Pattern shops, scenery workshops and boat-mould builders shape large blocks and sheets of wood, foam and plastic. Turning a heavy blank to reach its sides wastes time and loses its position. They need a four-axis CNC router whose spindle swings to either side, and which changes its own tools. It runs one shift a day in a dusty, unheated hall.

Users have ISO 30 holders to DIN 69871, whose cutters stand 130 mm out of the spindle, clamps with M8 bolts for 10 mm slots, and a vacuum pump giving 0.8 bar through a 60 mm hose. Pump and control cabinet stand beside the machine and aren't part of it.

We expect 30 machines a year. The maker is a general machine builder with machining, fabrication, sheet-metal and coating shops, and suppliers for casting, moulding, forging, extrusion and gears. Its own mills take about 1 m.

| Need | Target or limit |
|---|---|
| Working area | 2,000 × 4,000 mm |
| Stock | 500 mm high, 500 kg |
| Swing | 90° each way |
| Side cuts | both long edges of a 2,000 mm wide blank |
| Force at the cutter | 500 N, any direction |
| Give at the cutter under it | 0.3 mm at most |
| Tool mass | 3 kg |
| Spindle | at least 8 kW, 20,000 rpm |
| Rapid speeds | 40 m/min level, 12 m/min vertical, 90°/s swing |
| Tools on board | at least 6 |
| Vacuum areas, switched separately | at least 4 |
| Space swept in use | 7.0 × 4.2 m, 3.6 m high |
| Mass | 4,000 kg |
| Largest piece on delivery | through a 3 m wide door |
| Emergency stop (IEC 60204-1) | linear axes at rest within 100 mm |
| Supply | 380 V, 15 kW; air at 6 bar |

The designer's answer:

**What moves**

I start with the floor. A moving table over 4 m long needs twice its own length, more than 8 m, and the hall gives 7. So the stock stays still and a gantry runs over it. Its travel is 4,480 mm, on a bed 5,480 long and 2,200 wide. The carriage travels 2,890 mm across and the ram 800 mm vertically. Limit switches trip 40, 20 and 10 mm before the ends.

With the tool 130 mm out of the nose and the swing axis 215 mm behind the nose, the cutter's tip lies 345 mm from the pivot. At the top of its stroke the pivot stands 1,780 mm above the floor and the table at about 820, so an upright cutter clears stock 605 mm high before the switch trips. The beam's underside is 750 mm above the table. At the bottom the pivot is at 980, which leaves the ram's foot 40 mm above the table. In use a level cutter's axis comes down to 170 mm above the table, and a cutter leaning up to 60° still touches it.

The magazine could stand at the end of the bed, but a tool change from the far end would then cost a 4 m trip, over 5 s each way. I hang it outside the right upright, in line with the spindle, so the gantry stays where it is during a change. The price is a keep-out zone there, which I return to below.

**Forces and drives**

I estimate 1,200 kg for everything that moves along the bed, of which carriage, ram and head make 312 kg, and ram and head 192 kg. I want 2 m/s² while cutting at 500 N.

Along the bed that takes 1,200 × 2 + 500 = 2,900 N. A turning ball screw won't do. With a 36 mm root and 4.7 m between bearings it whirls near 300 rpm, which is 12 m/min even at 40 mm lead. I use helical racks, with a pinion on each side so that an off-centre head can't skew the gantry. Each 5.4 N·m servo works through 10:1 on a pinion of 23.9 mm pitch radius: 54 / 0.0239 = 2,260 N. After losses the pair gives 4,300 N rated, up to half speed. One turn moves 150 mm, so 3,000 rpm at the motor gives 45 m/min. The bed's racks hang teeth down, where chips don't settle.

Across, the need is 312 × 2 + 500 = 1,120 N, and one such drive gives 2,150 N.

The ram and head weigh 1,880 N. A 50 mm air cylinder with a 20 mm rod lifts 1,650 mm² × 0.6 MPa = 990 N. That leaves 890 + 384 + 500 = 1,770 N for a 32 × 10 ball screw good for 3,050 N. If the air fails, the screw can still carry the whole load, and the motor has a brake.

The swing axis needs 500 N × 0.345 m = 173 N·m, plus about 8 for a heavy tool. A 2.4 N·m braked servo and a 121:1 cycloidal reducer give 230 N·m; the reducer is rated for 412 and has its own output bearings. The pivot lies near the middle of the 460 mm spindle, so the head almost balances. Two pins stop it 1.5° past level.

Eight 3 kg tools on a 250 mm radius have 1.5 kg·m² of inertia. Reaching 180°/s in a quarter of a second takes 19 N·m, and the carousel drive gives 38.

**A straight path from welded tube**

Thirty machines a year don't justify patterns for castings this long. Bed, gantry, carriage and ram are welded from S235 tube and plate. The beam is a 300 × 300 × 10 tube over 2,500 mm between the uprights' centres. Under the carriage's 3,060 N it sags 3,060 × 2,500³ / (48 × 210,000 × 1.6×10⁸) = 0.03 mm. A 200 × 200 × 8 tube would sag 0.13 mm. Twist from a 500 N cut adds less than 0.03 mm at the cutter.

Welding pulls the frames, and no mill here takes 5 m. So rails and racks sit on short butted pads. Each carries 5 mm of stock, is milled to a survey of the welded frame, and has its seat and shoulder ground in line after welding. Size 25 profile rails carry three long blocks a side on the bed, and four each on the beam and ram.

The worst guide load is an emergency stop. The drives' peak of 11,300 N acts about 1 m below the gantry's centre of mass. Shared between two sides with end blocks 360 mm apart, that adds 16 kN to an end block. With about 5 kN standing load it carries 21 kN while the carriage is at mid-beam. With the carriage at one end I estimate 25 kN, against a 32.7 kN rating. The block at the other end of the foot then lifts with about 18 kN on two M6 rail screws. That is 9,000 / 20 = 450 MPa in each, so they must be class 12.9, which the parts list doesn't state yet.

The gantry bolts and dowels together, because on the bed it would be wider than the door. The bed with its brackets is about 2.5 m wide.

**Holding the work**

Seven T-slot strips alternate with six lanes of four PVC vacuum panels. The strips need 890 m of one section a year, enough for an extrusion die in 6063. Each lane has its own valve. At a friction of 0.3, a 500 N cut needs 1,670 N of hold, which 0.08 N/mm² gives on a piece about 145 mm square. A factor of 2 against slipping makes that 205 mm, measured inside the sealing cord, and smaller pieces need clamps too. The panels are routed, grooved for sealing cord, and lift off after their screws. The table frame is 80 × 120 × 4 tube with bearers at 530 mm. The full 5,000 N at the middle of one bearer gives 48 MPa and about 1 mm of sag; spread evenly along four bearers, the sag is below 0.2 mm.

**Smaller pieces, bought parts and cables**

Head plates, gearbox plates and the nut housing are milled from 6061, with mating bores and dowel holes finished in one set-up where they must agree. Covers and trays are laser-cut and bent. The magazine's guard is 225 mm deep; at 125 mm it would end about 90 mm above the cutters' tips. Rails, racks, gearboxes, servos, valves and the 9 kW, 24,000 rpm water-cooled spindle are bought; its chiller rides behind the beam. An automatic oiler feeds every block, pinion and the ball nut.

Cables start at a connector box on the bed's left side and pass through three chains, one for each linear axis. Those for the right drive and magazine cross inside the beam, through a tube with a hand hole at each end. Water, air and spindle power reach the head in one conduit.

**Assembly and service**

The bed is levelled first, then come its rails, racks, feet and table. Uprights and beam follow. The ram is built on the bench with its screw and swing drive, joined to the carriage, and hung on the beam. Rack drives enter through windows, and a jack screw sets their mesh. The ram's cover slides off forward with the head swung level, and its lower apron comes off separately once the head is away.

**Check**

- Area: met. The upright cutter covers the whole 2,115 × 4,240 table.
- Stock: met at 605 mm height and 500 kg, with the sag above if the load sits on one bearer.
- Swing: met, ±90°, away from the magazine.
- Side cuts: missed on the right. Below 710 mm above the table the spindle's tail must stay clear of the magazine, so a level cutter pointing left starts 780 mm from the centre line. Set against the left, a blank of about 1,830 mm can be cut on both edges. Edges lower than 170 mm need the blank raised; stock over 605 − 170 = 435 mm high must have its top cut first, as an upright cutter then no longer clears it. The magazine must move out by at least 2,000 − 1,830 = 170 mm, with a longer beam to reach it, whose rails, rack, cable chain and tray have still to be laid out.
- 500 N: met in every drive.
- 0.3 mm give: not shown, and to be tested; head and guides add to the beam's share. Each arcminute of twist in the swing reducer alone moves the cutter 0.1 mm, so reducer, ram, guides and beam must be added up before release, and a stiffer reducer chosen if they exceed 0.3.
- Tool mass: the swing and carousel drives take 3 kg; the magazine's grip on it in a hard stop is to be tested.
- Spindle: met, 9 kW and 24,000 rpm.
- Speeds: met at 45 and 15 m/min and 120°/s.
- Tools: met, eight, in ISO 30 holders. Clamps: met, the 10 mm slots take M8 T-bolts. Vacuum areas: met, six.
- Space: met at about 6.3 × 3.75 m and 3.25 m high, with hoses, chain and swung cutter at their extremes, and at 3.92 m wide with the magazine moved.
- Mass: estimated at 3,300 kg, perhaps up to 3,600; to be weighed.
- Door: met, with the bed about 2.5 m wide against 3 m.
- Dusty, unheated hall: open. Frost can burst the spindle's cooling circuit, so it needs an antifreeze that the makers of spindle and chiller allow, for a lowest temperature still to be asked of the buyer.
- Stop: 11,300 / 1,200 = 9.4 m/s² gives 30 mm from full speed, leaving out the motors' rotors. With them and reaction time I expect 60 mm; to be tested. After a limit switch at the end of the bed, that leaves the last 20 mm to the buffers. The carriage, at 312 kg plus 245 for its rotor, takes 28 mm under its drive's 5,650 N, and the ram less than 10, both before reaction time. If braking fails, the gantry brings 340 J to the buffers, and each motor's rotor, at an estimated 0.0014 kg·m² and 314 rad/s, another 70 J. With the carriage at one end, about 70% of the mass bears on that side, so one buffer gets 0.7 × 340 + 70 = 310 J. A foam buffer 50 mm across and 75 long takes only 175 J. The bed's are 70 across and 100 long, which by volume gives 175 × 1.4² × 1.33 = 456 J; I count on 450. They stand close to the bed's ends, so they cost no travel, and a plate screwed to each end of the feet meets their full face. The carriage brings 312 × 0.75² / 2 + 70 = 160 J. At 40 mm long, a buffer 50 across would take 100 J; 70 across takes 190. The supplier must confirm both ratings.
- Supply: not yet shown, even with a power limit. At full load, motors and chiller add up to 14.5 kW, and losses take more than the 0.5 kW left. So the controller holds all motors to 11.2 kW together. While the spindle gives its 9, that leaves the others 2.2, which is still enough for 2,900 N along the bed at 40 m/min, though the motors are rated for only 2,420 N at that speed and give the rest in short peaks. If 80% of the power reaches the shafts, they take (9 + 2.2) / 0.8 = 14.0 kW, and 0.85 kW for chiller, oiler and controls makes 14.85; to be tested. That 80% is a guess and the margin 1%, so the losses must be measured before release and the cap lowered if they are higher; the spindle can give up 1 kW and still have its 8.

Two gaps remain. There is no dust hood, and fencing round the gantry is left to the site. Each machine needs a suction hood that clears the tool change, and a fence, on extra floor, whose gate stays locked until axes and spindle stand. How the hood follows the swinging head has to be worked out, and the fence's floor agreed with the buyer.

The model that follows has neither of these two yet, nor the moved magazine. No machine is released until all three are in place.

design.py (build123d, millimetres) builds the pieces and their assembly, and ends with product, the parts list, where each made piece names the folder of its shop programs. Its other words: bodies: what moves as one, the first standing still; joins: how the copies of a body hold; joints: a tree, each at 0 in the pose drawn; stops: copies that meet at the end of a range; couples: gears, screws, belts and cables; cables: drawn only; order: each copy with the way it comes from, and how far; show: about six seconds of the product at work; carries: the load of its use; yearly: how many are made in a year; spec: the ratings, loads, sizes and flows of such a product; drives: what moves each axis; tools: tool points with their payload. Part 1 of 6:

FILE: design.py
"""Moving-gantry CNC router, 2000 x 4000, with a swing spindle and a carousel tool magazine."""

import functools
import math

from build123d import *


# ---------------------------------------------------------------- shop sizes
GRIND = 0.5
PAD_FITTING = 5  # stock under each rail and rack pad, milled to the survey of its welded frame so that the seats lie in line for grinding
FACING = 3  # stock on a seat that is milled after welding
LEAD_IN = 0.5
EDGE_BREAK = 0.3  # on every cut edge that a hand meets, by tumbler, hand grinder or chamfer mill
PILOT_PLAY = 0.04  # comes off every spigot
VENT = 6.6  # in each closed tube
SKIN, SHEET = 1.5, 2  # covers; trays and panels. The inner bend radius is one thickness
PITCH = {3: 0.5, 4: 0.7, 5: 0.8, 6: 1, 8: 1.25, 10: 1.5, 12: 1.75, 16: 2, 20: 2.5}  # ISO 261
CLEAR = {3: 3.4, 4: 4.5, 5: 5.5, 6: 6.6, 8: 9, 10: 11, 12: 13.5, 16: 17.5}  # ISO 273
CAP_HEAD = {4: (7, 3), 5: (8.5, 4), 6: (10, 5), 8: (13, 6), 10: (16, 8), 12: (18, 10), 16: (24, 14)}  # ISO 4762: head, key
BUTTON_HEAD = {3: (5.7, 1.65, 2), 4: (7.6, 2.2, 2.5), 5: (9.5, 2.75, 3), 6: (10.5, 3.3, 4), 8: (14, 4.4, 5)}  # ISO 7380
HEX_HEAD = {8: (13, 5.3), 12: (18, 7.5)}  # ISO 4017, threaded to the head: flats, height
FLANGED_SCREW = (5, 20, 11.8, 1)  # ISO 7380-2: size, length, flange, its thickness
COUNTERBORE = {5: 9.5, 6: 11, 8: 15, 10: 18, 12: 20}
DOWEL_D, DOWEL_L = 10, 36  # ISO 2338
DUCT, DUCT_Y = 90, -84  # cable way through feet, flanges and beam

# ---------------------------------------------------------------- pose and travel
GANTRY_Y, CARRIAGE_X, PIVOT_Z, SWING = 870, -665, 1310, 48
Z_RANGE = (-330, 470)  # the cutter reaches the table up to 60 degrees of swing
SWING_LIMIT = 90
Y_OVERRUN, X_OVERRUN, Z_OVERRUN = 40, 20, 10  # from where a limit switch trips to the buffer

# ---------------------------------------------------------------- size 25 profile rail with long blocks
RAIL_W, RAIL_H, RAIL_WAIST, RAIL_PITCH, RAIL_HOLE, RAIL_SINK = 23, 22, 16.6, 60, 7, 9
GUIDE_H, BLOCK_GAP, BLOCK_W, BLOCK_L, BLOCK_STEEL = 40, 5.5, 48, 104.6, 78.6
BLOCK_HOLES, BLOCK_THREAD = (50, 35), 8
Y_RAIL_L, SHORT_Y_RAIL_L = 2940, 2100  # butted, since rail is sold up to 4000 long; the left and right joints are staggered
X_RAIL_L, Z_RAIL_L, RAIL_PLUG_T = 3360, 1220, 2.5
RAIL_PAD_L, RAIL_PAD_W, RAIL_PAD_T = 840, 40, 20  # pads are butted in lengths that the mill takes
Y_RAIL_PADS, X_RAIL_PADS = (Y_RAIL_L + SHORT_Y_RAIL_L) // RAIL_PAD_L, X_RAIL_L // RAIL_PAD_L
SHOULDER = 4  # the datum edge of every rail and rack

# ---------------------------------------------------------------- helical rack drive, module 1.5
MODULE, TOOTH_PITCH, PRESSURE_ANGLE, BACKLASH = 1.5, 5, 20, 0.2
HELIX = math.degrees(math.acos(math.pi * MODULE / TOOTH_PITCH))
PINION_TEETH, PINION_W, PINION_HUB = 30, 18, 14
PINION_R = PINION_TEETH * TOOTH_PITCH / math.tau
RACK_L, RACK_W, RACK_BACK, RACK_HOLE_Y, RACK_PITCH, RACK_SINK, RACK_CHAMFER = 1000, 19, 17.5, 9.5, 125, 7, 1
RACK_PAD_L, RACK_PAD_W, RACK_PAD_T, RACK_PAD_EDGE = 750, 25, 15, 3.5  # its edge lies behind the pitch line, clear of the pinion's tips
Y_RACKS, X_RACKS, Y_RACK_PADS, X_RACK_PADS = 5, 3, 7, 4
HANGER_T, RACK_DROP = 15, 43  # the plate that carries a drive; from its outer face to the rack's seat
PINION_WINDOW, PINION_WASHER = 80, (32, 5)
GEAR_PLATE, GEAR_SEAT = (200, 150, 15), (210, 170, 12)  # the seat is a recess, FACING deep
GEAR_PLATE_SLOTS, MESH_ADJUST = (164, 100), 10
PINION_Z = RACK_W / 2 - RACK_DROP + FACING - GEAR_PLATE[2]  # its middle, from the gearbox's seat
GEARBOX_RATIO, GEARBOX_D, GEARBOX_L, GEARBOX_PILOT, GEARBOX_PCD, GEARBOX_SHAFT = 10, 115, 130, 80, 100, 25
ADAPTER_L, KEY_W, KEY_PROUD = 55, 8, 3
JACK_BLOCK, JACK_GAP = (50, 20, 20), 18

# ---------------------------------------------------------------- servo motors: flange, its thickness, pilot, pilot height, bolt circle, screw, shaft length
FRAME_130, FRAME_80 = (130, 12, 110, 6, 145, 8, 55), (80, 8, 70, 3, 90, 6, 35)
MOTOR_SHAFT = 19
AXIS_MOTOR_L, Z_MOTOR_L, SWING_MOTOR_L, MAGAZINE_MOTOR_L = 137, 173, 180, 150
PLUG_D, PLUG_H, PLUG_AT = 28, 34, (18, 62)  # encoder and power plugs, from the motor's rear end
SENSOR_D, SENSOR_BARREL, LIMIT_BARREL, SENSOR_TAIL, SENSOR_GAP = 12, 55, 70, 10, 2  # M12 x 1 inductive switches
HOME_AT, LIMIT_AT, HOME_DOG = (170, -40), (170, -90), (100, 30, 12)  # beside each rack drive
DOG_REACH = RACK_DROP + RACK_PAD_T - HOME_DOG[2] - SENSOR_GAP
BUFFER, X_BUFFER, SMALL_BUFFER = (70, 100, 10), (70, 40, 10), (25, 25, 6)  # across, high, stud

# ---------------------------------------------------------------- central oiling
DISTRIBUTOR, DISTRIBUTOR_FEET, DISTRIBUTOR_BASE = (68, 20, 20), 84, 3
OUTLETS, OUTLET_PITCH, OIL_PORT_Z = 5, 12, 13
FOOT_OIL_AT, OIL_SLOT, OIL_SLOT_Y = (-150, 20), (70, 16), 98  # on each hanger
CARRIAGE_OIL_AT, OIL_WAY, OIL_WAY_AT = (160, 160), 22, (155, 205)  # on each side of the carriage
NUT_OIL_X, NUT_OIL_HOLE = 18, 9

# ---------------------------------------------------------------- bed
BED_W, BED_TOP = 2200, 660
BED_L = 5480
BED_TUBE = (200, 200, 8)
SIDE_X = (BED_W - BED_TUBE[0]) / 2
BED_BOTTOM, BED_INSIDE = BED_TOP - BED_TUBE[1], BED_W - 2 * BED_TUBE[0]
LEG_PITCH, LEGS = 1760, 4
FOOT_PAD_D, FOOT_PAD_T, FOOT_H, FOOT_STUD, FOOT_NUT, SOLE_T = 180, 8, 26, 20, (30, 10), 20
LEG_Z = FOOT_H + SOLE_T
TIE_TUBE, TIE_Z, TIE_INSET = (100, 60, 4), 150, 60
CROSS_TUBE, CROSS_Z, CROSS_Y = (100, 100, 5), 594, (900, 1700, 2500, 3300, 3850)
Y_RAIL_X, Y_RAIL_Z = 1062, BED_TOP + RAIL_PAD_T
Y_PINION_Z = 598
Y_STOP, Y_STOP_X, Y_STOP_INSET = (110, 95, 20, 70), 1060, 135  # foot, height, thickness, width; its face from the bed's end
Y_STOP_SCREWS, Y_STOP_BUFFER, Y_STOP_GUSSET = (44, 45, 65), 60, (80, 55)  # across, along, their middle behind the face
BUMP_PLATE, BUMP_SCREWS = (64, 66, 15), 40  # on each end of a foot, to meet the buffer

# ---------------------------------------------------------------- table
TABLE_FRONT, TABLE_T = 30, 25
LANES, LANE_PITCH = 6, 345
PANELS, PANEL_L = 4, 1060
PANEL_SCREWS, PANEL_SCREW_ROWS, PANEL_BORE, PANEL_SINK = (256, 240), 5, 13, 12
PANEL_PLAY = 1.5  # the PVC grows 1.2 in 20 K
TABLE_L = PANELS * PANEL_L
TABLE_Y = TABLE_FRONT + TABLE_L / 2
FRAME_W, FRAME_TUBE = 2030, (80, 120, 4)
RUNNER_W, EDGE_RUNNER_W, DECK_T, JOINT_BAR_W = 100, 65, 15 - GRIND, 60  # a runner under each strip carries the panels' edges too
RUNNER_L = TABLE_L - FRAME_TUBE[0] + JOINT_BAR_W
DECK_Z = BED_TOP + FRAME_TUBE[1]
TABLE_Z = DECK_Z + DECK_T
TABLE_TOP = TABLE_Z + TABLE_T
STRIP_W, STRIP_WALL, STRIP_SCREWS, STRIP_SCREW_PITCH = 45, 3, 33, 130
SLOT_W, SLOT_LIP, SLOT_ROOM, SLOT_FLOOR = 10, 9, (17, 8), 5  # T-slot 10 to DIN 650, for M8 nuts DIN 508 and bolts DIN 787
PANEL_W = LANE_PITCH - STRIP_W
GRID_PITCH, GRID_CELLS, GROOVE_W, GROOVE_DEEP = 40, (7, 25), 6, 5  # the work squeezes a 7 mm foam cord in the grooves by 29%
PORT_AT, RISER, CEMENT = (0, 220), (26.9, 2), 0.1  # 3/4 inch pipe
PORT_D, SLEEVE_SQUEEZE = 33, 0.5  # a rubber sleeve seals the riser in the panel, lets it lean as the pipe grows, and lets the panel lift off
LANE_PIPE, PIPE_END = (48.3, 2.5), 80  # 1 1/2 inch pipe
FITTING_WALL, FITTING_SOCKET = 4, 30
STRAP_W, STRAP_EAR, STRAP_HOLE = 20, 26, 15  # the pipes slide in their straps
LANE_PIPE_Z = CROSS_Z - CROSS_TUBE[1] / 2 - LANE_PIPE[0] / 2
LANE_PIPE_L = (PANELS - 1) * PANEL_L + 2 * PIPE_END
RISER_Z = LANE_PIPE_Z + LANE_PIPE[0] / 2 + FITTING_WALL
RISER_L = TABLE_TOP - GROOVE_DEEP - 2 - RISER_Z
PORT_PLUG = (12, 6)  # in the riser and above it; pulled out of the ports that lie under the work

# ---------------------------------------------------------------- valve panel and tool setter
VALVE_PANEL, VALVE_PANEL_Y, VALVE_PANEL_Z, PANEL_LIP = (1776, 270), 18, 317, 40
TAB, TAB_HOLE, TAB_Z = (50, 40, 8), 35, 100
VALVE_GROUPS, VALVE_PITCH, VALVE_Z = (-280, 425), 200, 300
VALVE_X = [middle + k * VALVE_PITCH for middle in VALVE_GROUPS for k in (-1, 0, 1)]
DIAL_D, DIAL_T = 125, 3
VALVE_D, VALVE_L, VALVE_NECK, VALVE_NECK_L, VALVE_BALL_AT, VALVE_BALL = 70, 110, 30, 15, 70, 52
VALVE_SOCKET, VALVE_SPIGOT_L, VALVE_STEM, VALVE_STEM_L, LEVER_L = (30, 50), 40, 12, 30, 115
STUB, MANIFOLD, MANIFOLD_Z, MANIFOLD_END, MANIFOLD_STRAPS = (42.4, 3), (60.3, 3), 415, 110, (-380, 525)  # 1 1/4 and 2 inch pipe
MANIFOLD_Y = VALVE_PANEL_Y + SHEET + VALVE_BALL_AT
MANIFOLD_L = VALVE_X[-1] - VALVE_X[0] + 2 * MANIFOLD_END
STUB_Z = VALVE_Z + VALVE_SOCKET[0]
STUB_L = MANIFOLD_Z - MANIFOLD[0] / 2 - FITTING_WALL - STUB_Z
GAUGE_AT, GAUGE_D, GAUGE_BEZEL, GAUGE_TAP, GAUGE_NIPPLE_L = (-703, 335), 63, 72, (6, 50), 16
SETTER_AT, SETTER_SHIFT, SETTER_D, SETTER_H, SETTER_SCREWS = (960, 720), 25, 40, 75, 24
SETTER_LEAD = (900, 740)  # its hole through the frame
SETTER_BRACKET, SETTER_OUT, SETTER_FIX = (90, 50, 70, 4), 44, (60, 34)  # wide, down, out, thick

# ---------------------------------------------------------------- work on the table
WORK_AT, WORK_BASE, WORK_BLOCK, WORK_DROP = (-170, 300), (305, 300, 30), (220, 225), 50
WORK_SHIFT, CLAMP_Y, CLAMP, CLAMP_TOE, T_BOLT_L, T_BOLT_NECK = 10, 190, (105, 30, 14), 45, 80, 6

# ---------------------------------------------------------------- feet and uprights
UPRIGHT_X, UPRIGHT_TUBE = 1250, (150, 300, 8)
PLATE_T, FLANGE_T, GUSSET_T = 25 - 2 * GRIND, 20 - GRIND, 10
FOOT_Z, FOOT_L, FOOT_X = Y_RAIL_Z + GUIDE_H, 500, (-222, 90)
Y_BLOCK_PITCH = 180
HANGER_X = BED_W / 2 + RACK_PAD_T + RACK_DROP
HANGER_L, HANGER_DROP = 440, 115
HANGER_RIB, HANGER_RIB_Y = (170, 150), 205
BASE_FLANGE, BASE_BOLTS, BASE_DOWELS = (170, 490), (100, 420), (50, 178)
BASE_GUSSET = (90, 190)
BEAM_Z = 1570
CAP_X, CAP_L, CAP_BOLTS_X, CAP_BOLT_PITCH, CAP_DOWEL = (-190, 130), 300, (-150, 105), 85, (-105, 50)
CAP_GUSSET, CAP_GUSSET_Y = (48, 48), 125
UPRIGHT_Z = FOOT_Z + PLATE_T + FLANGE_T
UPRIGHT_H = BEAM_Z - 2 * FLANGE_T - UPRIGHT_Z
FOOT_COVER_X, FOOT_COVER_Z, FOOT_COVER_SLOPE, FOOT_COVER_FLAT = (1165, 1465), (480, 705), 20, 125
FOOT_COVER_SCREWS = (-50, 40)
LOUVRE, LOUVRES = (8, 110, 22), 13  # wide, long, pitch
STOP_BOX, STOP_BOX_BASE, STOP_BOX_WALL, STOP_BOX_SCREWS, STOP_BOX_Z = (68, 53), 27, 2.5, (40, 54), 1200  # an emergency stop behind each upright
STOP_BUTTON, STOP_COLLAR, STOP_CONTACTS_Z = (40, 19, 92), (29.5, 11, 22), 20

# ---------------------------------------------------------------- beam
BEAM_TUBE, BEAM_L = (300, 300, 10), 3400
BEAM_TOP, BEAM_FACE = BEAM_Z + BEAM_TUBE[1], BEAM_TUBE[0] / 2
BEAM_END_T, HORN, HORN_BUFFER, HORN_HEEL = 20, (90, 125), (40, 88), (55, 70, 35)
BEAM_RIB_T, BEAM_RIB_X, BEAM_RIB_PLAY = 8, (1130, 1370), 1.5  # over the uprights
CABLE_TUBE, CABLE_TUBE_L, CABLE_TUBE_PLAY = (65, 2.5), 2 * (BEAM_RIB_X[0] + 10), 0.25  # guides the cables from one hand hole to the other
HAND_HOLE_Z, HAND_COVER, HAND_SCREWS = 72, 110, 86  # a hole of the duct's size in the rear face, between each pair of ribs
X_RAIL_RISE = (42, 258)
X_PINION_Y = -76
SHELF_Z = BEAM_TOP + RACK_PAD_T + RACK_DROP - HANGER_T

# ---------------------------------------------------------------- cable chains and trays
CHAIN_W, CHAIN_H, CHAIN_SIDE, CHAIN_BAR, CHAIN_PITCH, CHAIN_R, CHAIN_SCREWS = 100, 50, 8, (20, 6), 62.5, 100, 50
Y_LINKS, X_LINKS, Z_LINKS = 45, 31, 26
DRIVER_T, DRIVER_CHEEK = 12, 4  # the bracket at a chain's moving end
TRAY_W, TRAY_H, TRAY_SCREWS, TRAY_GAP, TRAY_BAR = 160, 45, 124, 70, (235, 50, 10)
TRAY_SECTIONS, TRAY_JOINT = 2, 2
Y_TRAY, Y_TRAY_Z = (2810, 1300, 250), 170  # start, length of a section, its bars from its ends
Y_CHAIN_X, Y_CHAIN_START, Y_CHAIN_HOOK = -(BED_W / 2 + TRAY_GAP + TRAY_W / 2), 2900, 160
X_TRAY, X_CHAIN_START = (-1130, 1390, 180), 0
X_CHAIN_Y = BEAM_FACE + TRAY_GAP + TRAY_W / 2
X_TRAY_Z = SHELF_Z - DRIVER_T - CHAIN_H - 2 * CHAIN_R - SHEET
Z_CHAIN_X, Z_CHAIN_START, Z_CHAIN_HOOK = -190, 590, 1000
HOOK_T, HOOK_W, HOOK_SCREWS = 6, 56, (30, 16)
HOOK_Z = Y_TRAY_Z + SHEET + CHAIN_H + 2 * CHAIN_R + DRIVER_T
HOOK_RISE = Y_PINION_Z - HANGER_DROP + HOOK_SCREWS[1] - HOOK_Z
INLET, INLET_Y, INLET_BARS, INLET_SOCKETS, INLET_SOCKET = (160, 360, 140), 2560, 320, 4, (44, 43, 94)  # housings of size 16B

# ---------------------------------------------------------------- chiller, oiler, junction box
CHILLER, CHILLER_X, CHILLER_Y, CHILLER_FEET, CHILLER_LIFT = (580, 380, 480), 115, 400, (440, 300), 45
CHILLER_FACE_W, CHILLER_DISPLAY, CHILLER_DOOR, CHILLER_SCREEN = 330, (320, 478), (55, 235), (220, 42, 15)
STAND_X, STAND_Z, STAND_ARM, STAND_HEEL, STAND_POST = (-200, 260), 1932, 60, 150, (395, 475)
STAND_TOP, STAND_TOP_X = (840, 420, 5), -10
OILER, OILER_AT, OILER_FEET = (150, 110, 145), (-330, 460), 70
BOX, BOX_Z, LID_LIP, LID_SCREWS = (240, 280, 150), 970, 26, (160, 16)
BOX_BOLTS, BOX_HOLE, ENTRY_T = (190, 210), (80, -80), 4
LID_GAP, GASKET = 3, (10, 4.5)  # the lid squeezes the foam by a third
BOX_DEEP = BOX[2] - SKIN - LID_GAP
BOARD, BOARD_AT, BOARD_HOLES, BOARD_PLUGS = (120, 60, 1.6), (0, 90), (110, 50), (22, 16)
BOARD_SCREW, BOARD_PLUG_H = 3.2, 7
BUSH_WALL, BUSH_RIM, LEAD_HOLE = 2, 1.5, 10  # round cables in steel holes
TERMINALS, TERMINALS_Y, TERMINAL_FIX = (160, 42, 40), 10, 184
BOX_EARTH, LID_EARTH, EARTH_STUD, EARTH_LUG = (60, -75), (-70, 90), (5, 15), (10, 1, 22, 6)  # lug: ring, thickness, length, barrel
EARTH_WASHER = (5.1, 9.2, 1.2)  # DIN 127 B
STANDOFF, CLINCH = (4.2, 8), (7.9, 2, 5.4, 0.9)

# ---------------------------------------------------------------- carriage
CARRIAGE_W, CARRIAGE_H = 490, 650
CARRIAGE_NOTCH, CARRIAGE_RIB = (210, 125), (100, 15)  # room for the screw's bearing plate; a rib down each edge
CARRIAGE_Y = -BEAM_FACE - RAIL_PAD_T - GUIDE_H - PLATE_T  # its front face
X_BLOCK_X, Z_RAIL_X, Z_BLOCK_RISE = 165, 95, (160, 460)
SHELF_W, SHELF_REAR, TONGUE_W, SHELF_GUSSET = 430, 70, 80, (200, 110)
NUT_HOUSING, NUT_RISE, NUT_BOLTS = (130, 76, 80), 435, (100, 50)
Z_HOME_RISE, Z_LIMIT_AT, RAM_DOG = 392, (-128, 400), (28, 30, 12)
CYLINDER_X, CYLINDER_AHEAD = 208, 140
CYLINDER_SHELF, CYLINDER_SHELF_X = (145, 185, 20), 217.5
CYLINDER_BORE, CYLINDER_L, CYLINDER_CAP, CYLINDER_BOLTS, CYLINDER_COLLAR = 50, 956, (64, 33), 46.5, (40, 27)  # ISO 15552, stroke 850
ROD_D, ROD_THREAD, PISTON_L = 20, (16, 32), 40
ROD_SHOULDER, ROD_EXTENSION = 37, 40  # ISO 15552: the drawn-in rod's shoulder ahead of the cap; the extension that is ordered with it
ROD_L = CYLINDER_L - CYLINDER_CAP[1] - PISTON_L + ROD_SHOULDER + ROD_EXTENSION
ROD_FLATS, ROD_NUT_H, ROD_LOCK_H, ROD_SPARE_THREAD = 24, 14.8, 8, 4
FLOATING_JOINT, FLOATING_CASE = 71, (45, 10, 40)  # its height over the lug; its case: across, from, long
AIR_UNIT, VALVE_ISLAND_AT, REGULATOR_AT, AIR_FEET = (96, 60), (154, -138), (154, 15), 80

# ---------------------------------------------------------------- ram: heights from the swing axis, depths from the tube's back
RAM_TUBE, RAM_BOTTOM, RAM_PLATE_T = (250, 150, 6), -120, 20
RAM_FLOOR, RAM_ROOF = 180, 1130  # under the lower and over the upper end plate
RAM_BARS, RAM_BAR_L, RAM_BAR_W, RAM_BAR_T = 2, 600, 35, 40
RAM_AHEAD = GUIDE_H + RAM_BAR_T
CHEEK_T, CHEEK_X = 20, 110
CHEEK_BAR, ROOF_PLATE = 160, 25  # their stock, which is faced in the welded ram
RAM_DUCT, RAM_INLET, RAM_OUTLET, BLAST_OUTLET = 60, 870, 572, 230
ROD_LUG, ROD_LUG_TOP = (110, 70, 12), 255
CHAIN_LUG = (115, 56, 6)
COVER_PADS, COVER_PAD_Y = (330, 700, 1088), -60
COVER_W, COVER_TOP, COVER_FRONT, COVER_BACK = RAM_TUBE[0] + 2 * (TAB[2] + SKIN), 1282, 194, -22
APRON_PADS, APRON_SEAM = (-70, 130), 1  # the cover parts behind the head, so that it comes off alone
COVER_LID, COVER_HOLE, COVER_NOTCH = 160, 196, (790, 1066)
GLAND, GLAND_NUT = (40, 52, 42, 34.5), (50, 8)  # M40 x 1.5: thread, across, long, conduit

# ---------------------------------------------------------------- Z screw, 32 x 10 to DIN 69051
SCREW_D, SCREW_LEAD, SCREW_BACK = 32, 10, 40
JOURNAL, JOURNAL_L, DRIVE_END, TAIL_L = 25, 50, (20, 30), 20
BALL_NUT, BALL_NUT_FLANGE, BALL_NUT_PCD, BALL_NUT_ANGLES = (50, 90), (80, 12, 62), 65, (0, 45, 135, 180, 225, 315)
BEARING_D, BEARING_W, BEARING_RINGS, BEARING_BALLS = 52, 15, (33.6, 34.2), (47, 8)  # 7205 and 6205; over the balls, and their size
BEARING_PLATE, BEARING_PLATE_AHEAD, BEARING_LIP = (200, 240, 35), 15, 44
BEARING_NIP = 0.4  # the fixed pair stands proud of its seat, and the cap clamps it
BEARING_SEAT = 2 * BEARING_W - BEARING_NIP
BEARING_PLATE_BOLTS, BEARING_PLATE_DOWELS = (160, 60, 85), (110, 115)
BEARING_CAP, BEARING_CAP_PCD = (80, 8, 44), 66
LOCK_NUT, COUPLING, CIRCLIP = (38, 9), (55, 66), (34, 1.2, 23.9, 1.3)
STAND_H, STAND_WINDOW, COUPLING_Z = 115, 25, 22
SUPPORT, SUPPORT_BOLTS, SUPPORT_SHIM, Z_BUFFER_X = (134, 76, 20), 72, 2, 54
SCREW_TOP, SCREW_FOOT = RAM_ROOF + BEARING_PLATE[2] - BEARING_SEAT, RAM_FLOOR + RAM_PLATE_T

# ---------------------------------------------------------------- swing head
FACE_PLATE, FACE_BOLTS, FACE_DOWELS = (238, 300, 30), (-95, 50, 155), 100
REDUCER_RATIO, REDUCER_D, REDUCER_PILOT, REDUCER_PCD, REDUCER_BOLTS = 121, 190, 160, 175, 8  # RV-40 class
REDUCER_STACK, OUTPUT_D, OUTPUT_PILOT, OUTPUT_PCD = (15, 24, 21, 5), 130, (50, 6), 90  # pilot, flange, nose, output
HEAD_PLATE, HEAD_CORNER, HEAD_BOLTS, HEAD_DOWELS = (240, 260, 20), 15, (196, 90), (98, 45)
HEAD_DOWEL_SLOT = 11  # the spindle plate's second dowel hole is this long, toward the first
STOP_R, STOP_ANGLE, STOP_PIN, STOP_BORE, STOP_SINK, STOP_SPIGOT = 110, 103, (22, 33), 17, 10, (15, 4)
HUB_KEY, HUB_KEY_AT, INPUT_COLLAR = 9.5, (14, 7.5), (44, 3.5, 13)  # the way to the reducer's clamp screw, and its collar, from the face plate's back
REDUCER_Z = RAM_TUBE[1] + FACE_PLATE[2]
OUTPUT_Z = REDUCER_Z + sum(REDUCER_STACK[1:])
SPINDLE_W, SPINDLE_CORNER, SPINDLE_BODY, SPINDLE_REAR, SPINDLE_L = 143, (28, 14), (43, 265), 385, 460
SPINDLE_NOSE, SPINDLE_FLANGE, SPINDLE_SHAFT, PIVOT_LENGTH = (100, 25), 133, 50, 215
SPINDLE_SLOTS, SPINDLE_SLOT, SPINDLE_BOLTS = 80, (10.2, 9, 17, 17), (110, 175, 240)  # mouth, lip, room, depth
SPINDLE_BOX, SPINDLE_BOX_Z, SPINDLE_INLET, FIN, T_BAR_L = (72, 47, 165), 105, 350, (3, 3, 8), 160
NOZZLE_X, NOZZLE_D, NOZZLE_BASE, NOZZLE_BARB = -100, 18, 16, 20
NOZZLE_PATH = [(0, 0, 18), (-35, 0, 26), (-82, 0, 24), (-135, 0, -20), (-200, 0, -85)]

# ---------------------------------------------------------------- ISO 30 holder to DIN 69871, with ER32 nut
GAUGE_LINE, TAPER_L, PULL_STUD = 31.75, 47.8, (13, 9, 24)
HOLDER_FLANGE, HOLDER_GROOVE, HOLDER_L, COLLET_NUT, CUTTER = (50, 3.2, 19.1), (44.3, 11.1, 3.75), 70, (50, 23), (12, 100, 40)  # 60 degree groove: root, place, width

# ---------------------------------------------------------------- magazine
POCKETS, POCKET_R, MAGAZINE_X = 8, 250, 1665
MAGAZINE_Y = CARRIAGE_Y - RAM_AHEAD - OUTPUT_Z - 2 * HEAD_PLATE[2] - SPINDLE_W / 2  # in line with the spindle
ARM_Y, ARM_Z, ARM_T = -34, 1280, 15
ARM_STUB, ARM_STUB_L, ARM_FLANGE, ARM_BOLTS, ARM_DUCT = (120, 180, 6), 70, (200, 200), (164, 140), 60
ARM_X, ARM_AXIS = UPRIGHT_X + UPRIGHT_TUBE[0] / 2 + 2 * ARM_T + ARM_STUB_L + GUSSET_T, ARM_Z + ARM_FLANGE[1] / 2
ARM_WEB, ARM_WEB_Y, ARM_W, ARM_DECK_X, ARM_NOSE = (405, 185), 50, 140, (-100, 185), 110
ARM_RIB, ARM_RIB_X = (560, 55), (-82, 165)
PLATFORM, PLATFORM_BOLTS, PLATFORM_RATIO, PLATFORM_OFFSET, PLATFORM_BOSS = (130, 14, 40), 110, 18, 70, 62
PLATFORM_OUT, PLATFORM_HOLE, PLATFORM_GEARS = (90, 30), 100, (54.8, 15)
HUB, HUB_PCD, HUB_SPIGOT, HUB_PILOT = (90, 90), 64, (25, 10), (40, 5)
DISC_D, DISC_T, FORK_SCREWS = 420, 12, ((-88, 14), (-88, -14), (-58, 0))
FORK_PLATE, FORK_PLATE_X = (50, 46, 2), -73  # spreads the screws' load
FORK, FORK_MOUTH, FORK_ARM, FORK_SLIT = (100, 70, 14), 41, 18, (8, 10, 43)  # slit: width, and its ends behind the holder's axis
FORK_TONGUE, FORK_GRIP = 3.7, 0.4  # the tongue fills the holder's V groove, and each jaw is this much closer than its root
FORK_FLANK = (HOLDER_FLANGE[0] - HOLDER_GROOVE[0]) / 2 * math.tan(math.radians(30))
DISC_Z = ARM_Z + ARM_T - PLATFORM_OUT[1] - HUB[1] - DISC_T
INDEX_PIN, INDEX_THREAD = (16, 71), 16
GUARD_R, GUARD_H, GUARD_T, GUARD_ANGLE, GUARD_SCREWS = 295, 225, 3, 222, [(-45, -90), (135, -90), (-45, 150), (135, 150)]


# ================================================================ patterns and features
UP, DOWN, FRONT, BACK, RIGHT, LEFT = Rot(0, 0, 0), Rot(180, 0, 0), Rot(90, 0, 0), Rot(-90, 0, 0), Rot(0, 90, 0), Rot(0, -90, 0)
ABOVE, BELOW, AHEAD, BEHIND, WEST, EAST = (0, 0, 1), (0, 0, -1), (0, -1, 0), (0, 1, 0), (-1, 0, 0), (1, 0, 0)
STANDS, HANGS = (Align.CENTER, Align.CENTER, Align.MIN), (Align.CENTER, Align.CENTER, Align.MAX)
BOTH = (-1, 1)


def row(count, pitch, middle=0):
    return [middle + (k - (count - 1) / 2) * pitch for k in range(count)]


def corners(wide, long, x=0, y=0):
    return [(x + i * wide / 2, y + j * long / 2) for i in BOTH for j in BOTH]


def polar(radius, angle):
    return radius * math.cos(math.radians(angle)), radius * math.sin(math.radians(angle))


def ring(across, count, start=0):
    return [polar(across / 2, start + k * 360 / count) for k in range(count)]


def at(points, z=0, way=UP):
    """Places at (x, y) on the height z, or at (x, y, z), each looking out along way."""
    return [Pos(*p, *[z][len(p) - 2:]) * way for p in points]


def on(frames, places):
    return [frame * place for frame in frames for place in places]


def drill(places, d, depth):
    with Locations(*places):
        Cylinder(d / 2, depth, align=HANGS, mode=Mode.SUBTRACT)


def tap(places, size, depth, blind=False):
    drill(places, size, depth)
    if blind:
        drill(places, round(size - PITCH[size], 1), depth + 1.6 * PITCH[size])


def counterbore(places, size, sink, depth):
    drill(places, CLEAR[size], depth)
    drill(places, COUNTERBORE[size], sink)


def seat(places, d, depth):
    """A fitting bore with its lead-in."""
    drill(places, d, depth)
    with Locations(*places):
        Cone(d / 2 - LEAD_IN, d / 2 + LEAD_IN, 2 * LEAD_IN, align=HANGS, mode=Mode.SUBTRACT)


def boss(places, d, height):
    with Locations(*places):
        Cylinder(d / 2, height, align=STANDS)


def outline(points, plane=Plane.XY):
    with BuildSketch(plane) as sketch:
        with BuildLine():
            Polyline(*points, close=True)
        make_face()
    return sketch.sketch


def turn(profile, mode=Mode.ADD):
    """Revolves a profile of (radius, z) about the z axis."""
    revolve(outline(profile, Plane.XZ), Axis.Z, mode=mode)


def hexagon(flats, z, height):
    with BuildSketch(Plane.XY.offset(z)) as sketch:
        RegularPolygon(flats / 2, 6, major_radius=False)
    return sketch.sketch, height


def tube_section(tube, plane):
    """Cold-formed hollow section to EN 10219."""
    wide, high, wall = tube
    with BuildSketch(plane) as sketch:
        RectangleRounded(wide, high, 2 * wall)
        RectangleRounded(wide - 2 * wall, high - 2 * wall, wall, mode=Mode.SUBTRACT)
    return sketch.sketch


def member(tube, length, mitred=False):
    """A vented tube along x; a mitred one is longest on its +y side."""
    wide, high, wall = tube
    with BuildPart() as part:
        extrude(tube_section(tube, Plane.YZ), length / 2, both=True)
        for end in BOTH if mitred else ():
            split(bisect_by=Plane((end * (length - wide) / 2, 0, 0), z_dir=(-end, 1, 0)))
        drill(at([(0, 0, -high / 2)], way=DOWN), VENT, wall)
    return part.part


def pipe(size, length):
    """Round tube along z; the grey PVC pipe is to ISO 1452."""
    with BuildPart() as part:
        Cylinder(size[0] / 2, length, align=STANDS)
        Cylinder(size[0] / 2 - size[1], length, align=STANDS, mode=Mode.SUBTRACT)
    return part.part


def bore_of(size):
    return round(size[0] - 2 * size[1])


def gusset(size, nose=10):
    """A rib with its right angle at the origin, lying on z = 0."""
    with BuildPart() as part:
        extrude(outline([(0, 0), (size[0], 0), (size[0], nose), (nose, size[1]), (0, size[1])]), GUSSET_T)
    return part.part


def flange(edge, width, leg, sheet, angle=90, shape=None):
    """Bends a flange toward +z from an edge (x along it, y away from the sheet). Gives the place where its flat leg starts."""
    start = edge * Pos(0, 0, 2 * sheet) * Rot(angle, 0, 0) * Pos(0, 0, -2 * sheet)
    hinge = Plane(edge * Pos(0, 0, 2 * sheet))
    revolve(outline([(-width / 2, 0), (width / 2, 0), (width / 2, sheet), (-width / 2, sheet)], Plane(edge * FRONT)), Axis(hinge.origin, hinge.x_dir), angle)
    extrude(outline(shape or [(-width / 2, 0), (width / 2, 0), (width / 2, leg), (-width / 2, leg)], Plane(start)), sheet, dir=Plane(start).z_dir)
    return start


def edge_of(wide, long, side):
    """The middle of a centred rectangle's edge: side 0 is +y, 1 is -x, 2 is -y, 3 is +x."""
    return Rot(0, 0, 90 * side) * Pos(0, (wide if side % 2 else long) / 2, 0)


def pan(wide, long, deep, sheet):
    """An open box of these outer sizes, bent from one sheet."""
    flat = (wide - 4 * sheet, long - 4 * sheet)
    with BuildPart() as part:
        Box(*flat, sheet, align=STANDS)
        for side in range(4):
            flange(edge_of(*flat, side), flat[side % 2], deep - 2 * sheet, sheet)
    return part.part


def threads(places, size, depth, pitch=None, male=False):
    return [{"male": male, "d": size, "pitch": pitch or PITCH[size], "from": list(p.position), "to": list((p * Pos(0, 0, -depth)).position)} for p in places]


# ---------------------------------------------------------------- hole patterns that two pieces share
def rail_holes(length):
    return [(x, 0) for x in row(int((length - RAIL_H) // RAIL_PITCH) + 1, RAIL_PITCH)]


def rack_holes(length):
    return [(x, RACK_HOLE_Y) for x in row(length // RACK_PITCH, RACK_PITCH)]


def tray_bars(start, long, inset):
    return [start + k * long + x for k in range(TRAY_SECTIONS) for x in (inset, long - inset)]


def motor_holes(frame):
    return ring(frame[4], 4, 45)


def stop_box_seat(side):
    """On the rear face of the left (-1) or right (1) upright."""
    return Pos(0, side * UPRIGHT_TUBE[1] / 2, STOP_BOX_Z - UPRIGHT_Z) * (BACK if side > 0 else FRONT)


STRIP_X, LANE_X = row(LANES + 1, LANE_PITCH), row(LANES, LANE_PITCH)
BEARER_Y = [-(TABLE_L - FRAME_TUBE[0]) / 2, *row(2 * PANELS - 1, PANEL_L / 2), (TABLE_L - FRAME_TUBE[0]) / 2]
PORT_Y = row(PANELS, PANEL_L)
STRIP_HOLES = [(x, 0) for x in row(STRIP_SCREWS, STRIP_SCREW_PITCH)]
PANEL_HOLES = [(x, y) for x in row(2, PANEL_SCREWS[0]) for y in row(PANEL_SCREW_ROWS, PANEL_SCREWS[1])]
LANE_STRAPS = [Pos(x, 0, -CROSS_TUBE[1] / 2) * Rot(0, 0, 180 * (x > 0)) for x in LANE_X]  # under each cross member, with their ears inboard
HEADER_STRAPS = [Pos(-x, BED_TUBE[0] / 2 - MANIFOLD_Y, -BED_TUBE[1] / 2) * Rot(0, 0, -90) for x in MANIFOLD_STRAPS]  # under the end beam
LANE_STRAP_HOLE, HEADER_STRAP_HOLE = (Pos(size[0] / 2 + STRAP_HOLE, 0) * DOWN for size in (LANE_PIPE, MANIFOLD))
Y_STOP_HOLES = corners(*Y_STOP_SCREWS[:2], 0, -Y_STOP_SCREWS[2])
STOP_BOX_HOLES = corners(*STOP_BOX_SCREWS)[::3]
DISTRIBUTOR_HOLES = at([(x, 0) for x in row(2, DISTRIBUTOR_FEET)])
FOOT_OIL = Pos(*FOOT_OIL_AT) * Rot(0, 0, 90)  # on each hanger
CARRIAGE_OIL = at([(k * CARRIAGE_OIL_AT[0], CARRIAGE_OIL_AT[1]) for k in BOTH], -PLATE_T, DOWN)
NUT_OIL = (NUT_OIL_X, NUT_RISE - BALL_NUT_FLANGE[1] / 2)
SHELF_OIL_WAY = (NUT_OIL_X, CARRIAGE_Y + PLATE_T + OIL_PORT_Z)
TAB_HOLES = corners(BED_INSIDE - 2 * TAB_HOLE, 2 * TAB_Z)
VALVE_HOLES = [(x, VALVE_Z - VALVE_PANEL_Z) for x in VALVE_X]
SETTER_SEAT, SETTER_HOLES = Pos(SETTER_SHIFT, -SETTER_OUT), [(x, 0) for x in row(2, SETTER_SCREWS)]
SETTER_FIXINGS = [(x, -SETTER_BRACKET[3], -SETTER_FIX[1]) for x in row(2, SETTER_FIX[0])]
Y_BLOCKS = [(Y_RAIL_X - UPRIGHT_X, y) for y in row(3, Y_BLOCK_PITCH)]
Y_BLOCK_HOLES = [p for block in Y_BLOCKS for p in corners(*BLOCK_HOLES[::-1], *block)]
BASE_DOWEL_HOLES = [(k * BASE_DOWELS[0], k * BASE_DOWELS[1]) for k in BOTH]
CAP_HOLES = [(x, y) for x in CAP_BOLTS_X for y in row(3, CAP_BOLT_PITCH)]
CAP_DOWEL_HOLES = [(CAP_DOWEL[0], k * CAP_DOWEL[1]) for k in BOTH]
FOOT_COVER_HOLES = [Pos(x, k * FOOT_L / 2, PLATE_T / 2) * way for x in FOOT_COVER_SCREWS for k, way in zip(BOTH, (FRONT, BACK))]
BUMP_SEATS = [Pos(Y_STOP_X - UPRIGHT_X, k * FOOT_L / 2, PLATE_T / 2) * Rot(0, 0, 90 + 90 * k) * FRONT for k in BOTH]  # on the ends of a foot plate, +y up
BUMP_HOLES = [(x, 0) for x in row(2, BUMP_SCREWS)]
HOOK_HOLES = [(x, HOOK_SCREWS[1] - HANGER_DROP) for x in row(2, HOOK_SCREWS[0], Y_CHAIN_HOOK + CHAIN_PITCH / 2)]
CHAIN_HOLES = [(CHAIN_PITCH / 2, y) for y in row(2, CHAIN_SCREWS)]
Y_TRAY_BARS, X_TRAY_BARS = tray_bars(*Y_TRAY), tray_bars(*X_TRAY)
BED_EARTH = (TRAY_GAP / 2, 0)
TRAY_BAR_HOLES = [(x, 0) for x in row(2, TRAY_SCREWS, TRAY_GAP + TRAY_W / 2)]
BOX_HOLES = corners(*BOX_BOLTS)
STANDOFFS = corners(*BOARD_HOLES, *BOARD_AT) + [(x, TERMINALS_Y) for x in row(2, TERMINAL_FIX)]
LID_HOLES = [Pos(k * BOX[0] / 2, y, BOX[2] - LID_SCREWS[1]) * way for y in row(2, LID_SCREWS[0]) for k, way in zip(BOTH, (LEFT, RIGHT))]
CHILLER_HOLES = corners(*CHILLER_FEET)
OILER_HOLES = [(0, y) for y in row(2, OILER_FEET)]
AIR_HOLES = [(x, 0) for x in row(2, AIR_FEET)]
X_BLOCKS = [(k * X_BLOCK_X, y) for k in BOTH for y in X_RAIL_RISE]
Z_BLOCKS = [(k * Z_RAIL_X, y) for k in BOTH for y in Z_BLOCK_RISE]
X_BLOCK_HOLES = [p for block in X_BLOCKS for p in corners(*BLOCK_HOLES, *block)]
Z_BLOCK_HOLES = [p for block in Z_BLOCKS for p in corners(*BLOCK_HOLES[::-1], *block)]
NUT_HOUSING_HOLES = corners(*NUT_BOLTS, 0, NUT_RISE + NUT_HOUSING[2] / 2)
NUT_AHEAD = RAM_AHEAD - SCREW_BACK
BALL_NUT_HOLES = [polar(BALL_NUT_PCD / 2, a) for a in BALL_NUT_ANGLES]
Z_CHAIN_HOLES = [(Z_CHAIN_X + y, Z_CHAIN_START + x) for x, y in CHAIN_HOLES]
X_CHAIN_HOLES = [(0, y) for y in row(2, CHAIN_SCREWS, X_CHAIN_Y)]
ROOF_BOLTS = corners(*BEARING_PLATE_BOLTS[:2], 0, -BEARING_PLATE_BOLTS[2])
ROOF_DOWELS = [(x, -BEARING_PLATE_DOWELS[1]) for x in row(2, BEARING_PLATE_DOWELS[0])]
RAM_MIDDLE = (0, -RAM_TUBE[1] / 2)
Z_BUFFERS = [(k * Z_BUFFER_X, SCREW_BACK) for k in BOTH]
FACE_HOLES = [(k * CHEEK_X, y) for k in BOTH for y in FACE_BOLTS]
FACE_DOWEL_HOLES = [(k * CHEEK_X, FACE_DOWELS) for k in BOTH]
STOP_HOLES = [polar(STOP_R, 90 + k * STOP_ANGLE) for k in BOTH]
HEAD_HOLES = [(x, y) for x in row(2, HEAD_BOLTS[0]) for y in row(3, HEAD_BOLTS[1])]
HEAD_DOWEL_HOLES = [(k * HEAD_DOWELS[0], k * HEAD_DOWELS[1]) for k in BOTH]
SPINDLE_HOLES = [(x, z - PIVOT_LENGTH) for x in row(2, SPINDLE_SLOTS) for z in SPINDLE_BOLTS]
MAGAZINE_HOME = (0, -85)
COVER_HOLES = [Pos(k * (COVER_W / 2 - SKIN), COVER_PAD_Y, z) * way for z in COVER_PADS for k, way in zip(BOTH, (LEFT, RIGHT))]
APRON_HOLES = [Pos(k * (COVER_W / 2 - SKIN), COVER_PAD_Y, z) * way for z in APRON_PADS for k, way in zip(BOTH, (LEFT, RIGHT))]
SUPPORT_HOLES = [(x, 0) for x in row(2, SUPPORT_BOLTS)]
INLET_HOLES = corners(TRAY_SCREWS, INLET_BARS)
FOOT_COVER_PLACE = Location(Plane((FOOT_COVER_X[1] - UPRIGHT_X, 0, FOOT_COVER_Z[0] - FOOT_Z), (0, -1, 0), (-1, 0, 0)))  # on the foot plate
BOX_PLACE = Pos(UPRIGHT_TUBE[0] / 2, 0, BOX_Z - UPRIGHT_Z) * Location(Plane.YZ)  # on the left upright
LID_PLACE = Pos(0, 0, BOX[2]) * DOWN
SHELF_CHILLER = Pos(CHILLER_X - STAND_TOP_X, 0, STAND_TOP[2])
SHELF_OILER = Pos(OILER_AT[0] - STAND_TOP_X, OILER_AT[1] - CHILLER_Y - CHILLER[1] / 2, STAND_TOP[2])
SHELF_DRIVE = Pos(0, X_PINION_Y) * Rot(0, 0, 180)
BEAM_OUTLET = Pos(-UPRIGHT_X, BEAM_FACE, X_TRAY_Z + SHEET + CHAIN_H / 2 - BEAM_Z - BEAM_TUBE[1] / 2) * BACK
HAND_HOLES = at([(k * UPRIGHT_X, BEAM_FACE) for k in BOTH], HAND_HOLE_Z, BACK)
HAND_COVER_HOLES = at(corners(HAND_SCREWS, HAND_SCREWS))
RAM_PORTS = [Pos(-RAM_TUBE[0] / 2, 0, RAM_INLET - SCREW_FOOT) * LEFT, Pos(0, -RAM_TUBE[1] / 2, RAM_OUTLET - SCREW_FOOT) * FRONT,
             Pos(-RAM_TUBE[0] / 2, 0, BLAST_OUTLET - SCREW_FOOT) * LEFT]
HUB_KEY_HOLE = Pos(HUB_KEY_AT[0], RAM_BOTTOM, HUB_KEY_AT[1]) * FRONT  # under the face plate
COVER_PLACE = Location(Plane((0, -COVER_FRONT, 0), (-1, 0, 0), (0, 1, 0)))  # on the ram
NOZZLE_SEAT = Pos(NOZZLE_X, RAM_BOTTOM, FACE_PLATE[2] / 2) * FRONT  # under the face plate
CHAIN_NUTS = at(CHAIN_HOLES, -CHAIN_H / 2, DOWN) + at(CHAIN_HOLES, CHAIN_H / 2)
DRIVER_HOLES = at([(0, y) for y in row(2, CHAIN_SCREWS)])
T_BAR_HOLES = at([(0, z - SPINDLE_BOLTS[1]) for z in SPINDLE_BOLTS], SPINDLE_SLOT[1] - 1)
PLATFORM_MOTOR_HOLES = on([Pos(PLATFORM_OFFSET, 0, PLATFORM_BOSS)], at(motor_holes(FRAME_80)))
POCKET_PLACES = [Rot(0, 0, 180 + k * 360 / POCKETS) * Pos(POCKET_R, 0, 0) for k in range(POCKETS)]


# ================================================================ bed
def make_side_beam():
    return member(BED_TUBE, BED_L, mitred=True)


def make_end_beam():
    with BuildPart() as beam:
        add(member(BED_TUBE, BED_W, mitred=True))
        tap(on(HEADER_STRAPS, [HEADER_STRAP_HOLE]), 6, BED_TUBE[2])
    return beam.part


def make_leg():
    return member(BED_TUBE, BED_BOTTOM - LEG_Z)


def make_sole():
    with BuildPart() as sole:
        with BuildSketch():
            RectangleRounded(*BED_TUBE[:2], 2 * BED_TUBE[2])
        extrude(amount=SOLE_T)
        tap(at([(0, 0)], SOLE_T), FOOT_STUD, SOLE_T)
    return sole.part


def make_cross_tie():
    return member(TIE_TUBE, BED_INSIDE)


def make_side_tie():
    return member(TIE_TUBE, LEG_PITCH - BED_TUBE[0])


def make_cross_member():
    with BuildPart() as cross:
        add(member(CROSS_TUBE, BED_INSIDE))
        tap(on(LANE_STRAPS, [LANE_STRAP_HOLE]), 6, CROSS_TUBE[2])
    return cross.part


def make_frame_side():
    return member(FRAME_TUBE, TABLE_L, mitred=True)


def make_frame_rear():
    return member(FRAME_TUBE, FRAME_W, mitred=True)


def make_frame_front():
    with BuildPart() as front:
        add(make_frame_rear())
        tap(at([(-SETTER_AT[0] - x, FRAME_TUBE[0] / 2, SETTER_AT[1] + z - BED_TOP - FRAME_TUBE[1] / 2) for x, _, z in SETTER_FIXINGS], way=BACK), 4, FRAME_TUBE[2])
        drill(at([(-SETTER_LEAD[0], FRAME_TUBE[0] / 2, SETTER_LEAD[1] - BED_TOP - FRAME_TUBE[1] / 2)], way=BACK), LEAD_HOLE, FRAME_TUBE[0])
    return front.part


def make_bearer():
    return member(FRAME_TUBE, FRAME_W - 2 * FRAME_TUBE[0])


def runner(wide, sides):
    """Lies along x under a strip, and reaches under the panels on these sides of it."""
    with BuildPart() as bar:
        with Locations((0, RUNNER_W / 2)):
            Box(RUNNER_L, wide, DECK_T, align=(Align.CENTER, Align.MAX, Align.MIN))
        panels = [(x, k * (LANE_PITCH - PANEL_SCREWS[0]) / 2) for k in sides for middle in PORT_Y for x in row(PANEL_SCREW_ROWS, PANEL_SCREWS[1], middle)]
        tap(at(STRIP_HOLES + panels, DECK_T), 5, 11.5, blind=True)
    return bar.part


def make_runner():
    return runner(RUNNER_W, BOTH)


def make_edge_runner():
    return runner(EDGE_RUNNER_W, [1])


def make_joint_bar():
    """Lies between two runners, under the panels' ends."""
    with BuildPart() as bar:
        Box(LANE_PITCH - RUNNER_W - 1, JOINT_BAR_W, DECK_T, align=STANDS)
    return bar.part

def shouldered_pad(long, near, datum, far, thick, holes, depth):
    """A bar along x from y = near to far. Its seat is z = 0, and its shoulder rises at y = datum."""
    with BuildPart() as pad:
        extrude(outline([(near, -thick), (far, -thick), (far, SHOULDER), (datum, SHOULDER), (datum, 0), (near, 0)], Plane.YZ), long / 2, both=True)
        tap(at(holes), 6, depth, blind=True)
    return pad.part


def rail_pad(long=RAIL_PAD_L, wide=RAIL_PAD_W, thick=RAIL_PAD_T):
    return shouldered_pad(long, -wide / 2, RAIL_W / 2, wide / 2, thick, rail_holes(long), 14)


def rack_pad():
    return shouldered_pad(RACK_PAD_L, RACK_PAD_EDGE, RACK_BACK, RACK_PAD_EDGE + RACK_PAD_W, RACK_PAD_T, rack_holes(RACK_PAD_L), 10)


def make_y_rail_pad():
    return rail_pad()


def make_y_rack_pad():
    return rack_pad()


def make_y_stop_pad():
    foot, _, thick, wide = Y_STOP
    with BuildPart() as pad:
        Box(wide, foot, thick, align=(Align.CENTER, Align.MAX, Align.MAX))
        tap(at(Y_STOP_HOLES), 12, thick)
    return pad.part


def make_y_stop_foot():
    foot, _, thick, wide = Y_STOP
    with BuildPart() as plate:
        Box(wide, foot, thick, align=(Align.CENTER, Align.MAX, Align.MIN))
        drill(at(Y_STOP_HOLES, thick), CLEAR[12], thick)
    return plate.part


def make_y_stop_post():
    _, high, thick, wide = Y_STOP
    with BuildPart() as post:
        with Locations((0, 0, thick)):
            Box(wide, thick, high - thick, align=(Align.CENTER, Align.MAX, Align.MIN))
        tap(at([(0, 0, Y_STOP_BUFFER)], way=BACK), BUFFER[2], thick)
    return post.part


def make_y_stop_gusset():
    return gusset(Y_STOP_GUSSET)


def make_home_dog():
    with BuildPart() as dog:
        Box(*HOME_DOG, align=STANDS)
    return dog.part


def make_tab():
    with BuildPart() as tab:
        Box(*TAB, align=(Align.MIN, Align.CENTER, Align.MAX))
        tap(at([(TAB_HOLE, 0)]), 5, TAB[2])
    return tab.part


def make_tray_bar():
    with BuildPart() as bar:
        Box(*TRAY_BAR, align=(Align.MIN, Align.CENTER, Align.MAX))
        tap(at(TRAY_BAR_HOLES), 6, TRAY_BAR[2])
        tap(at([BED_EARTH]), 5, TRAY_BAR[2])
    return bar.part


def tray(start, long, inset, chain_start):
    """One section of a channel along x, with the origin under the start of its chain."""
    length, middle, flat = long - TRAY_JOINT, start + long / 2 - chain_start, TRAY_W - 4 * SHEET
    with BuildPart() as part:
        with Locations((middle, 0)):
            Box(length, flat, SHEET, align=STANDS)
        for side in (0, 2):
            flange(Pos(middle, 0) * edge_of(length, flat, side), length, TRAY_H - 2 * SHEET, SHEET)
        drill(at(corners(long - 2 * inset, TRAY_SCREWS, middle) + CHAIN_HOLES, SHEET), CLEAR[6], SHEET)
    return part.part


def make_y_tray():
    return tray(*Y_TRAY, Y_CHAIN_START)


# ================================================================ table and vacuum system
def strip_section():
    """The outline and the two voids of the T-slot extrusion."""
    neck, room, side = SLOT_W / 2, SLOT_ROOM[0] / 2, STRIP_W / 2
    lip, floor = TABLE_T - SLOT_LIP, TABLE_T - SLOT_LIP - SLOT_ROOM[1]
    top = [(side, TABLE_T - EDGE_BREAK), (side - EDGE_BREAK, TABLE_T), (neck + EDGE_BREAK, TABLE_T), (neck, TABLE_T - EDGE_BREAK)]
    half = [(side, 0), *top, (neck, lip), (room, lip), (room, floor), (neck, floor), (neck, SLOT_FLOOR)]
    void = [(room + STRIP_WALL, STRIP_WALL), (side - STRIP_WALL, STRIP_WALL), (side - STRIP_WALL, TABLE_T - STRIP_WALL), (room + STRIP_WALL, TABLE_T - STRIP_WALL)]
    return half + [(-y, z) for y, z in half[::-1]], [void, [(-y, z) for y, z in void[::-1]]]


def make_t_slot_strip():
    rim, voids = strip_section()
    with BuildPart() as strip:
        extrude(outline(rim, Plane.YZ), TABLE_L / 2, both=True)
        for void in voids:
            extrude(outline(void, Plane.YZ), TABLE_L / 2, both=True, mode=Mode.SUBTRACT)
        drill(at(STRIP_HOLES, SLOT_FLOOR), CLEAR[5], SLOT_FLOOR)
    return strip.part


def make_vacuum_panel():
    across, along = GRID_CELLS
    with BuildPart() as panel:
        Box(PANEL_W - PANEL_PLAY, PANEL_L - PANEL_PLAY, TABLE_T, align=STANDS)
        with BuildSketch(Plane.XY.offset(TABLE_T)):  # grooves for the vacuum and its sealing cord
            RectangleRounded(across * GRID_PITCH + GROOVE_W, along * GRID_PITCH + GROOVE_W, GROOVE_W / 2)
            with GridLocations(GRID_PITCH, GRID_PITCH, across, along):
                Rectangle(GRID_PITCH - GROOVE_W, GRID_PITCH - GROOVE_W, mode=Mode.SUBTRACT)
        extrude(amount=-GROOVE_DEEP, mode=Mode.SUBTRACT)
        drill(at([PORT_AT], TABLE_T), PORT_D, TABLE_T)
        drill(at(PANEL_HOLES, TABLE_T), CLEAR[6], TABLE_T)  # a size up on their M5 screws, to let the panel grow
        drill(at(PANEL_HOLES, TABLE_T), PANEL_BORE, PANEL_SINK)
    return panel.part


def make_lane_pipe():
    with BuildPart() as lane:
        add(pipe(LANE_PIPE, LANE_PIPE_L))
        drill(at([(0, -LANE_PIPE[0] / 2, LANE_PIPE_L / 2 + y) for y in PORT_Y], way=FRONT), bore_of(RISER), LANE_PIPE[0] / 2)
    return lane.part


def make_riser():
    return pipe(RISER, RISER_L)


def make_manifold():
    with BuildPart() as manifold:
        add(pipe(MANIFOLD, MANIFOLD_L))
        drill(at([(MANIFOLD[0] / 2, 0, x - VALVE_X[0] + MANIFOLD_END) for x in VALVE_X], way=RIGHT), bore_of(STUB), MANIFOLD[0] / 2)
        drill(at([(MANIFOLD[0] / 2, 0, GAUGE_TAP[1])], way=RIGHT), GAUGE_TAP[0], MANIFOLD[0] / 2)
    return manifold.part


def make_valve_stub():
    return pipe(STUB, STUB_L)


def make_valve_panel():
    """Its face lies on z = 0, and the lips turn inward."""
    wide, flat = VALVE_PANEL[0], VALVE_PANEL[1] - 4 * SHEET
    with BuildPart() as panel:
        Box(wide, flat, SHEET, align=STANDS)
        for side in (0, 2):
            flange(edge_of(wide, flat, side), wide, PANEL_LIP - 2 * SHEET, SHEET)
        drill(at([(-x, y) for x, y in VALVE_HOLES], SHEET), VALVE_NECK + 0.5, SHEET)
        drill(at([(-GAUGE_AT[0], GAUGE_AT[1] - VALVE_PANEL_Z)], SHEET), GAUGE_D + 0.5, SHEET)
        drill(at(TAB_HOLES, SHEET), CLEAR[5], SHEET)
    return panel.part


def make_valve_dial():
    with BuildPart() as dial:
        Cylinder(DIAL_D / 2, DIAL_T, align=STANDS)
        drill(at([(0, 0)], DIAL_T), VALVE_NECK + 0.5, DIAL_T)
    return dial.part
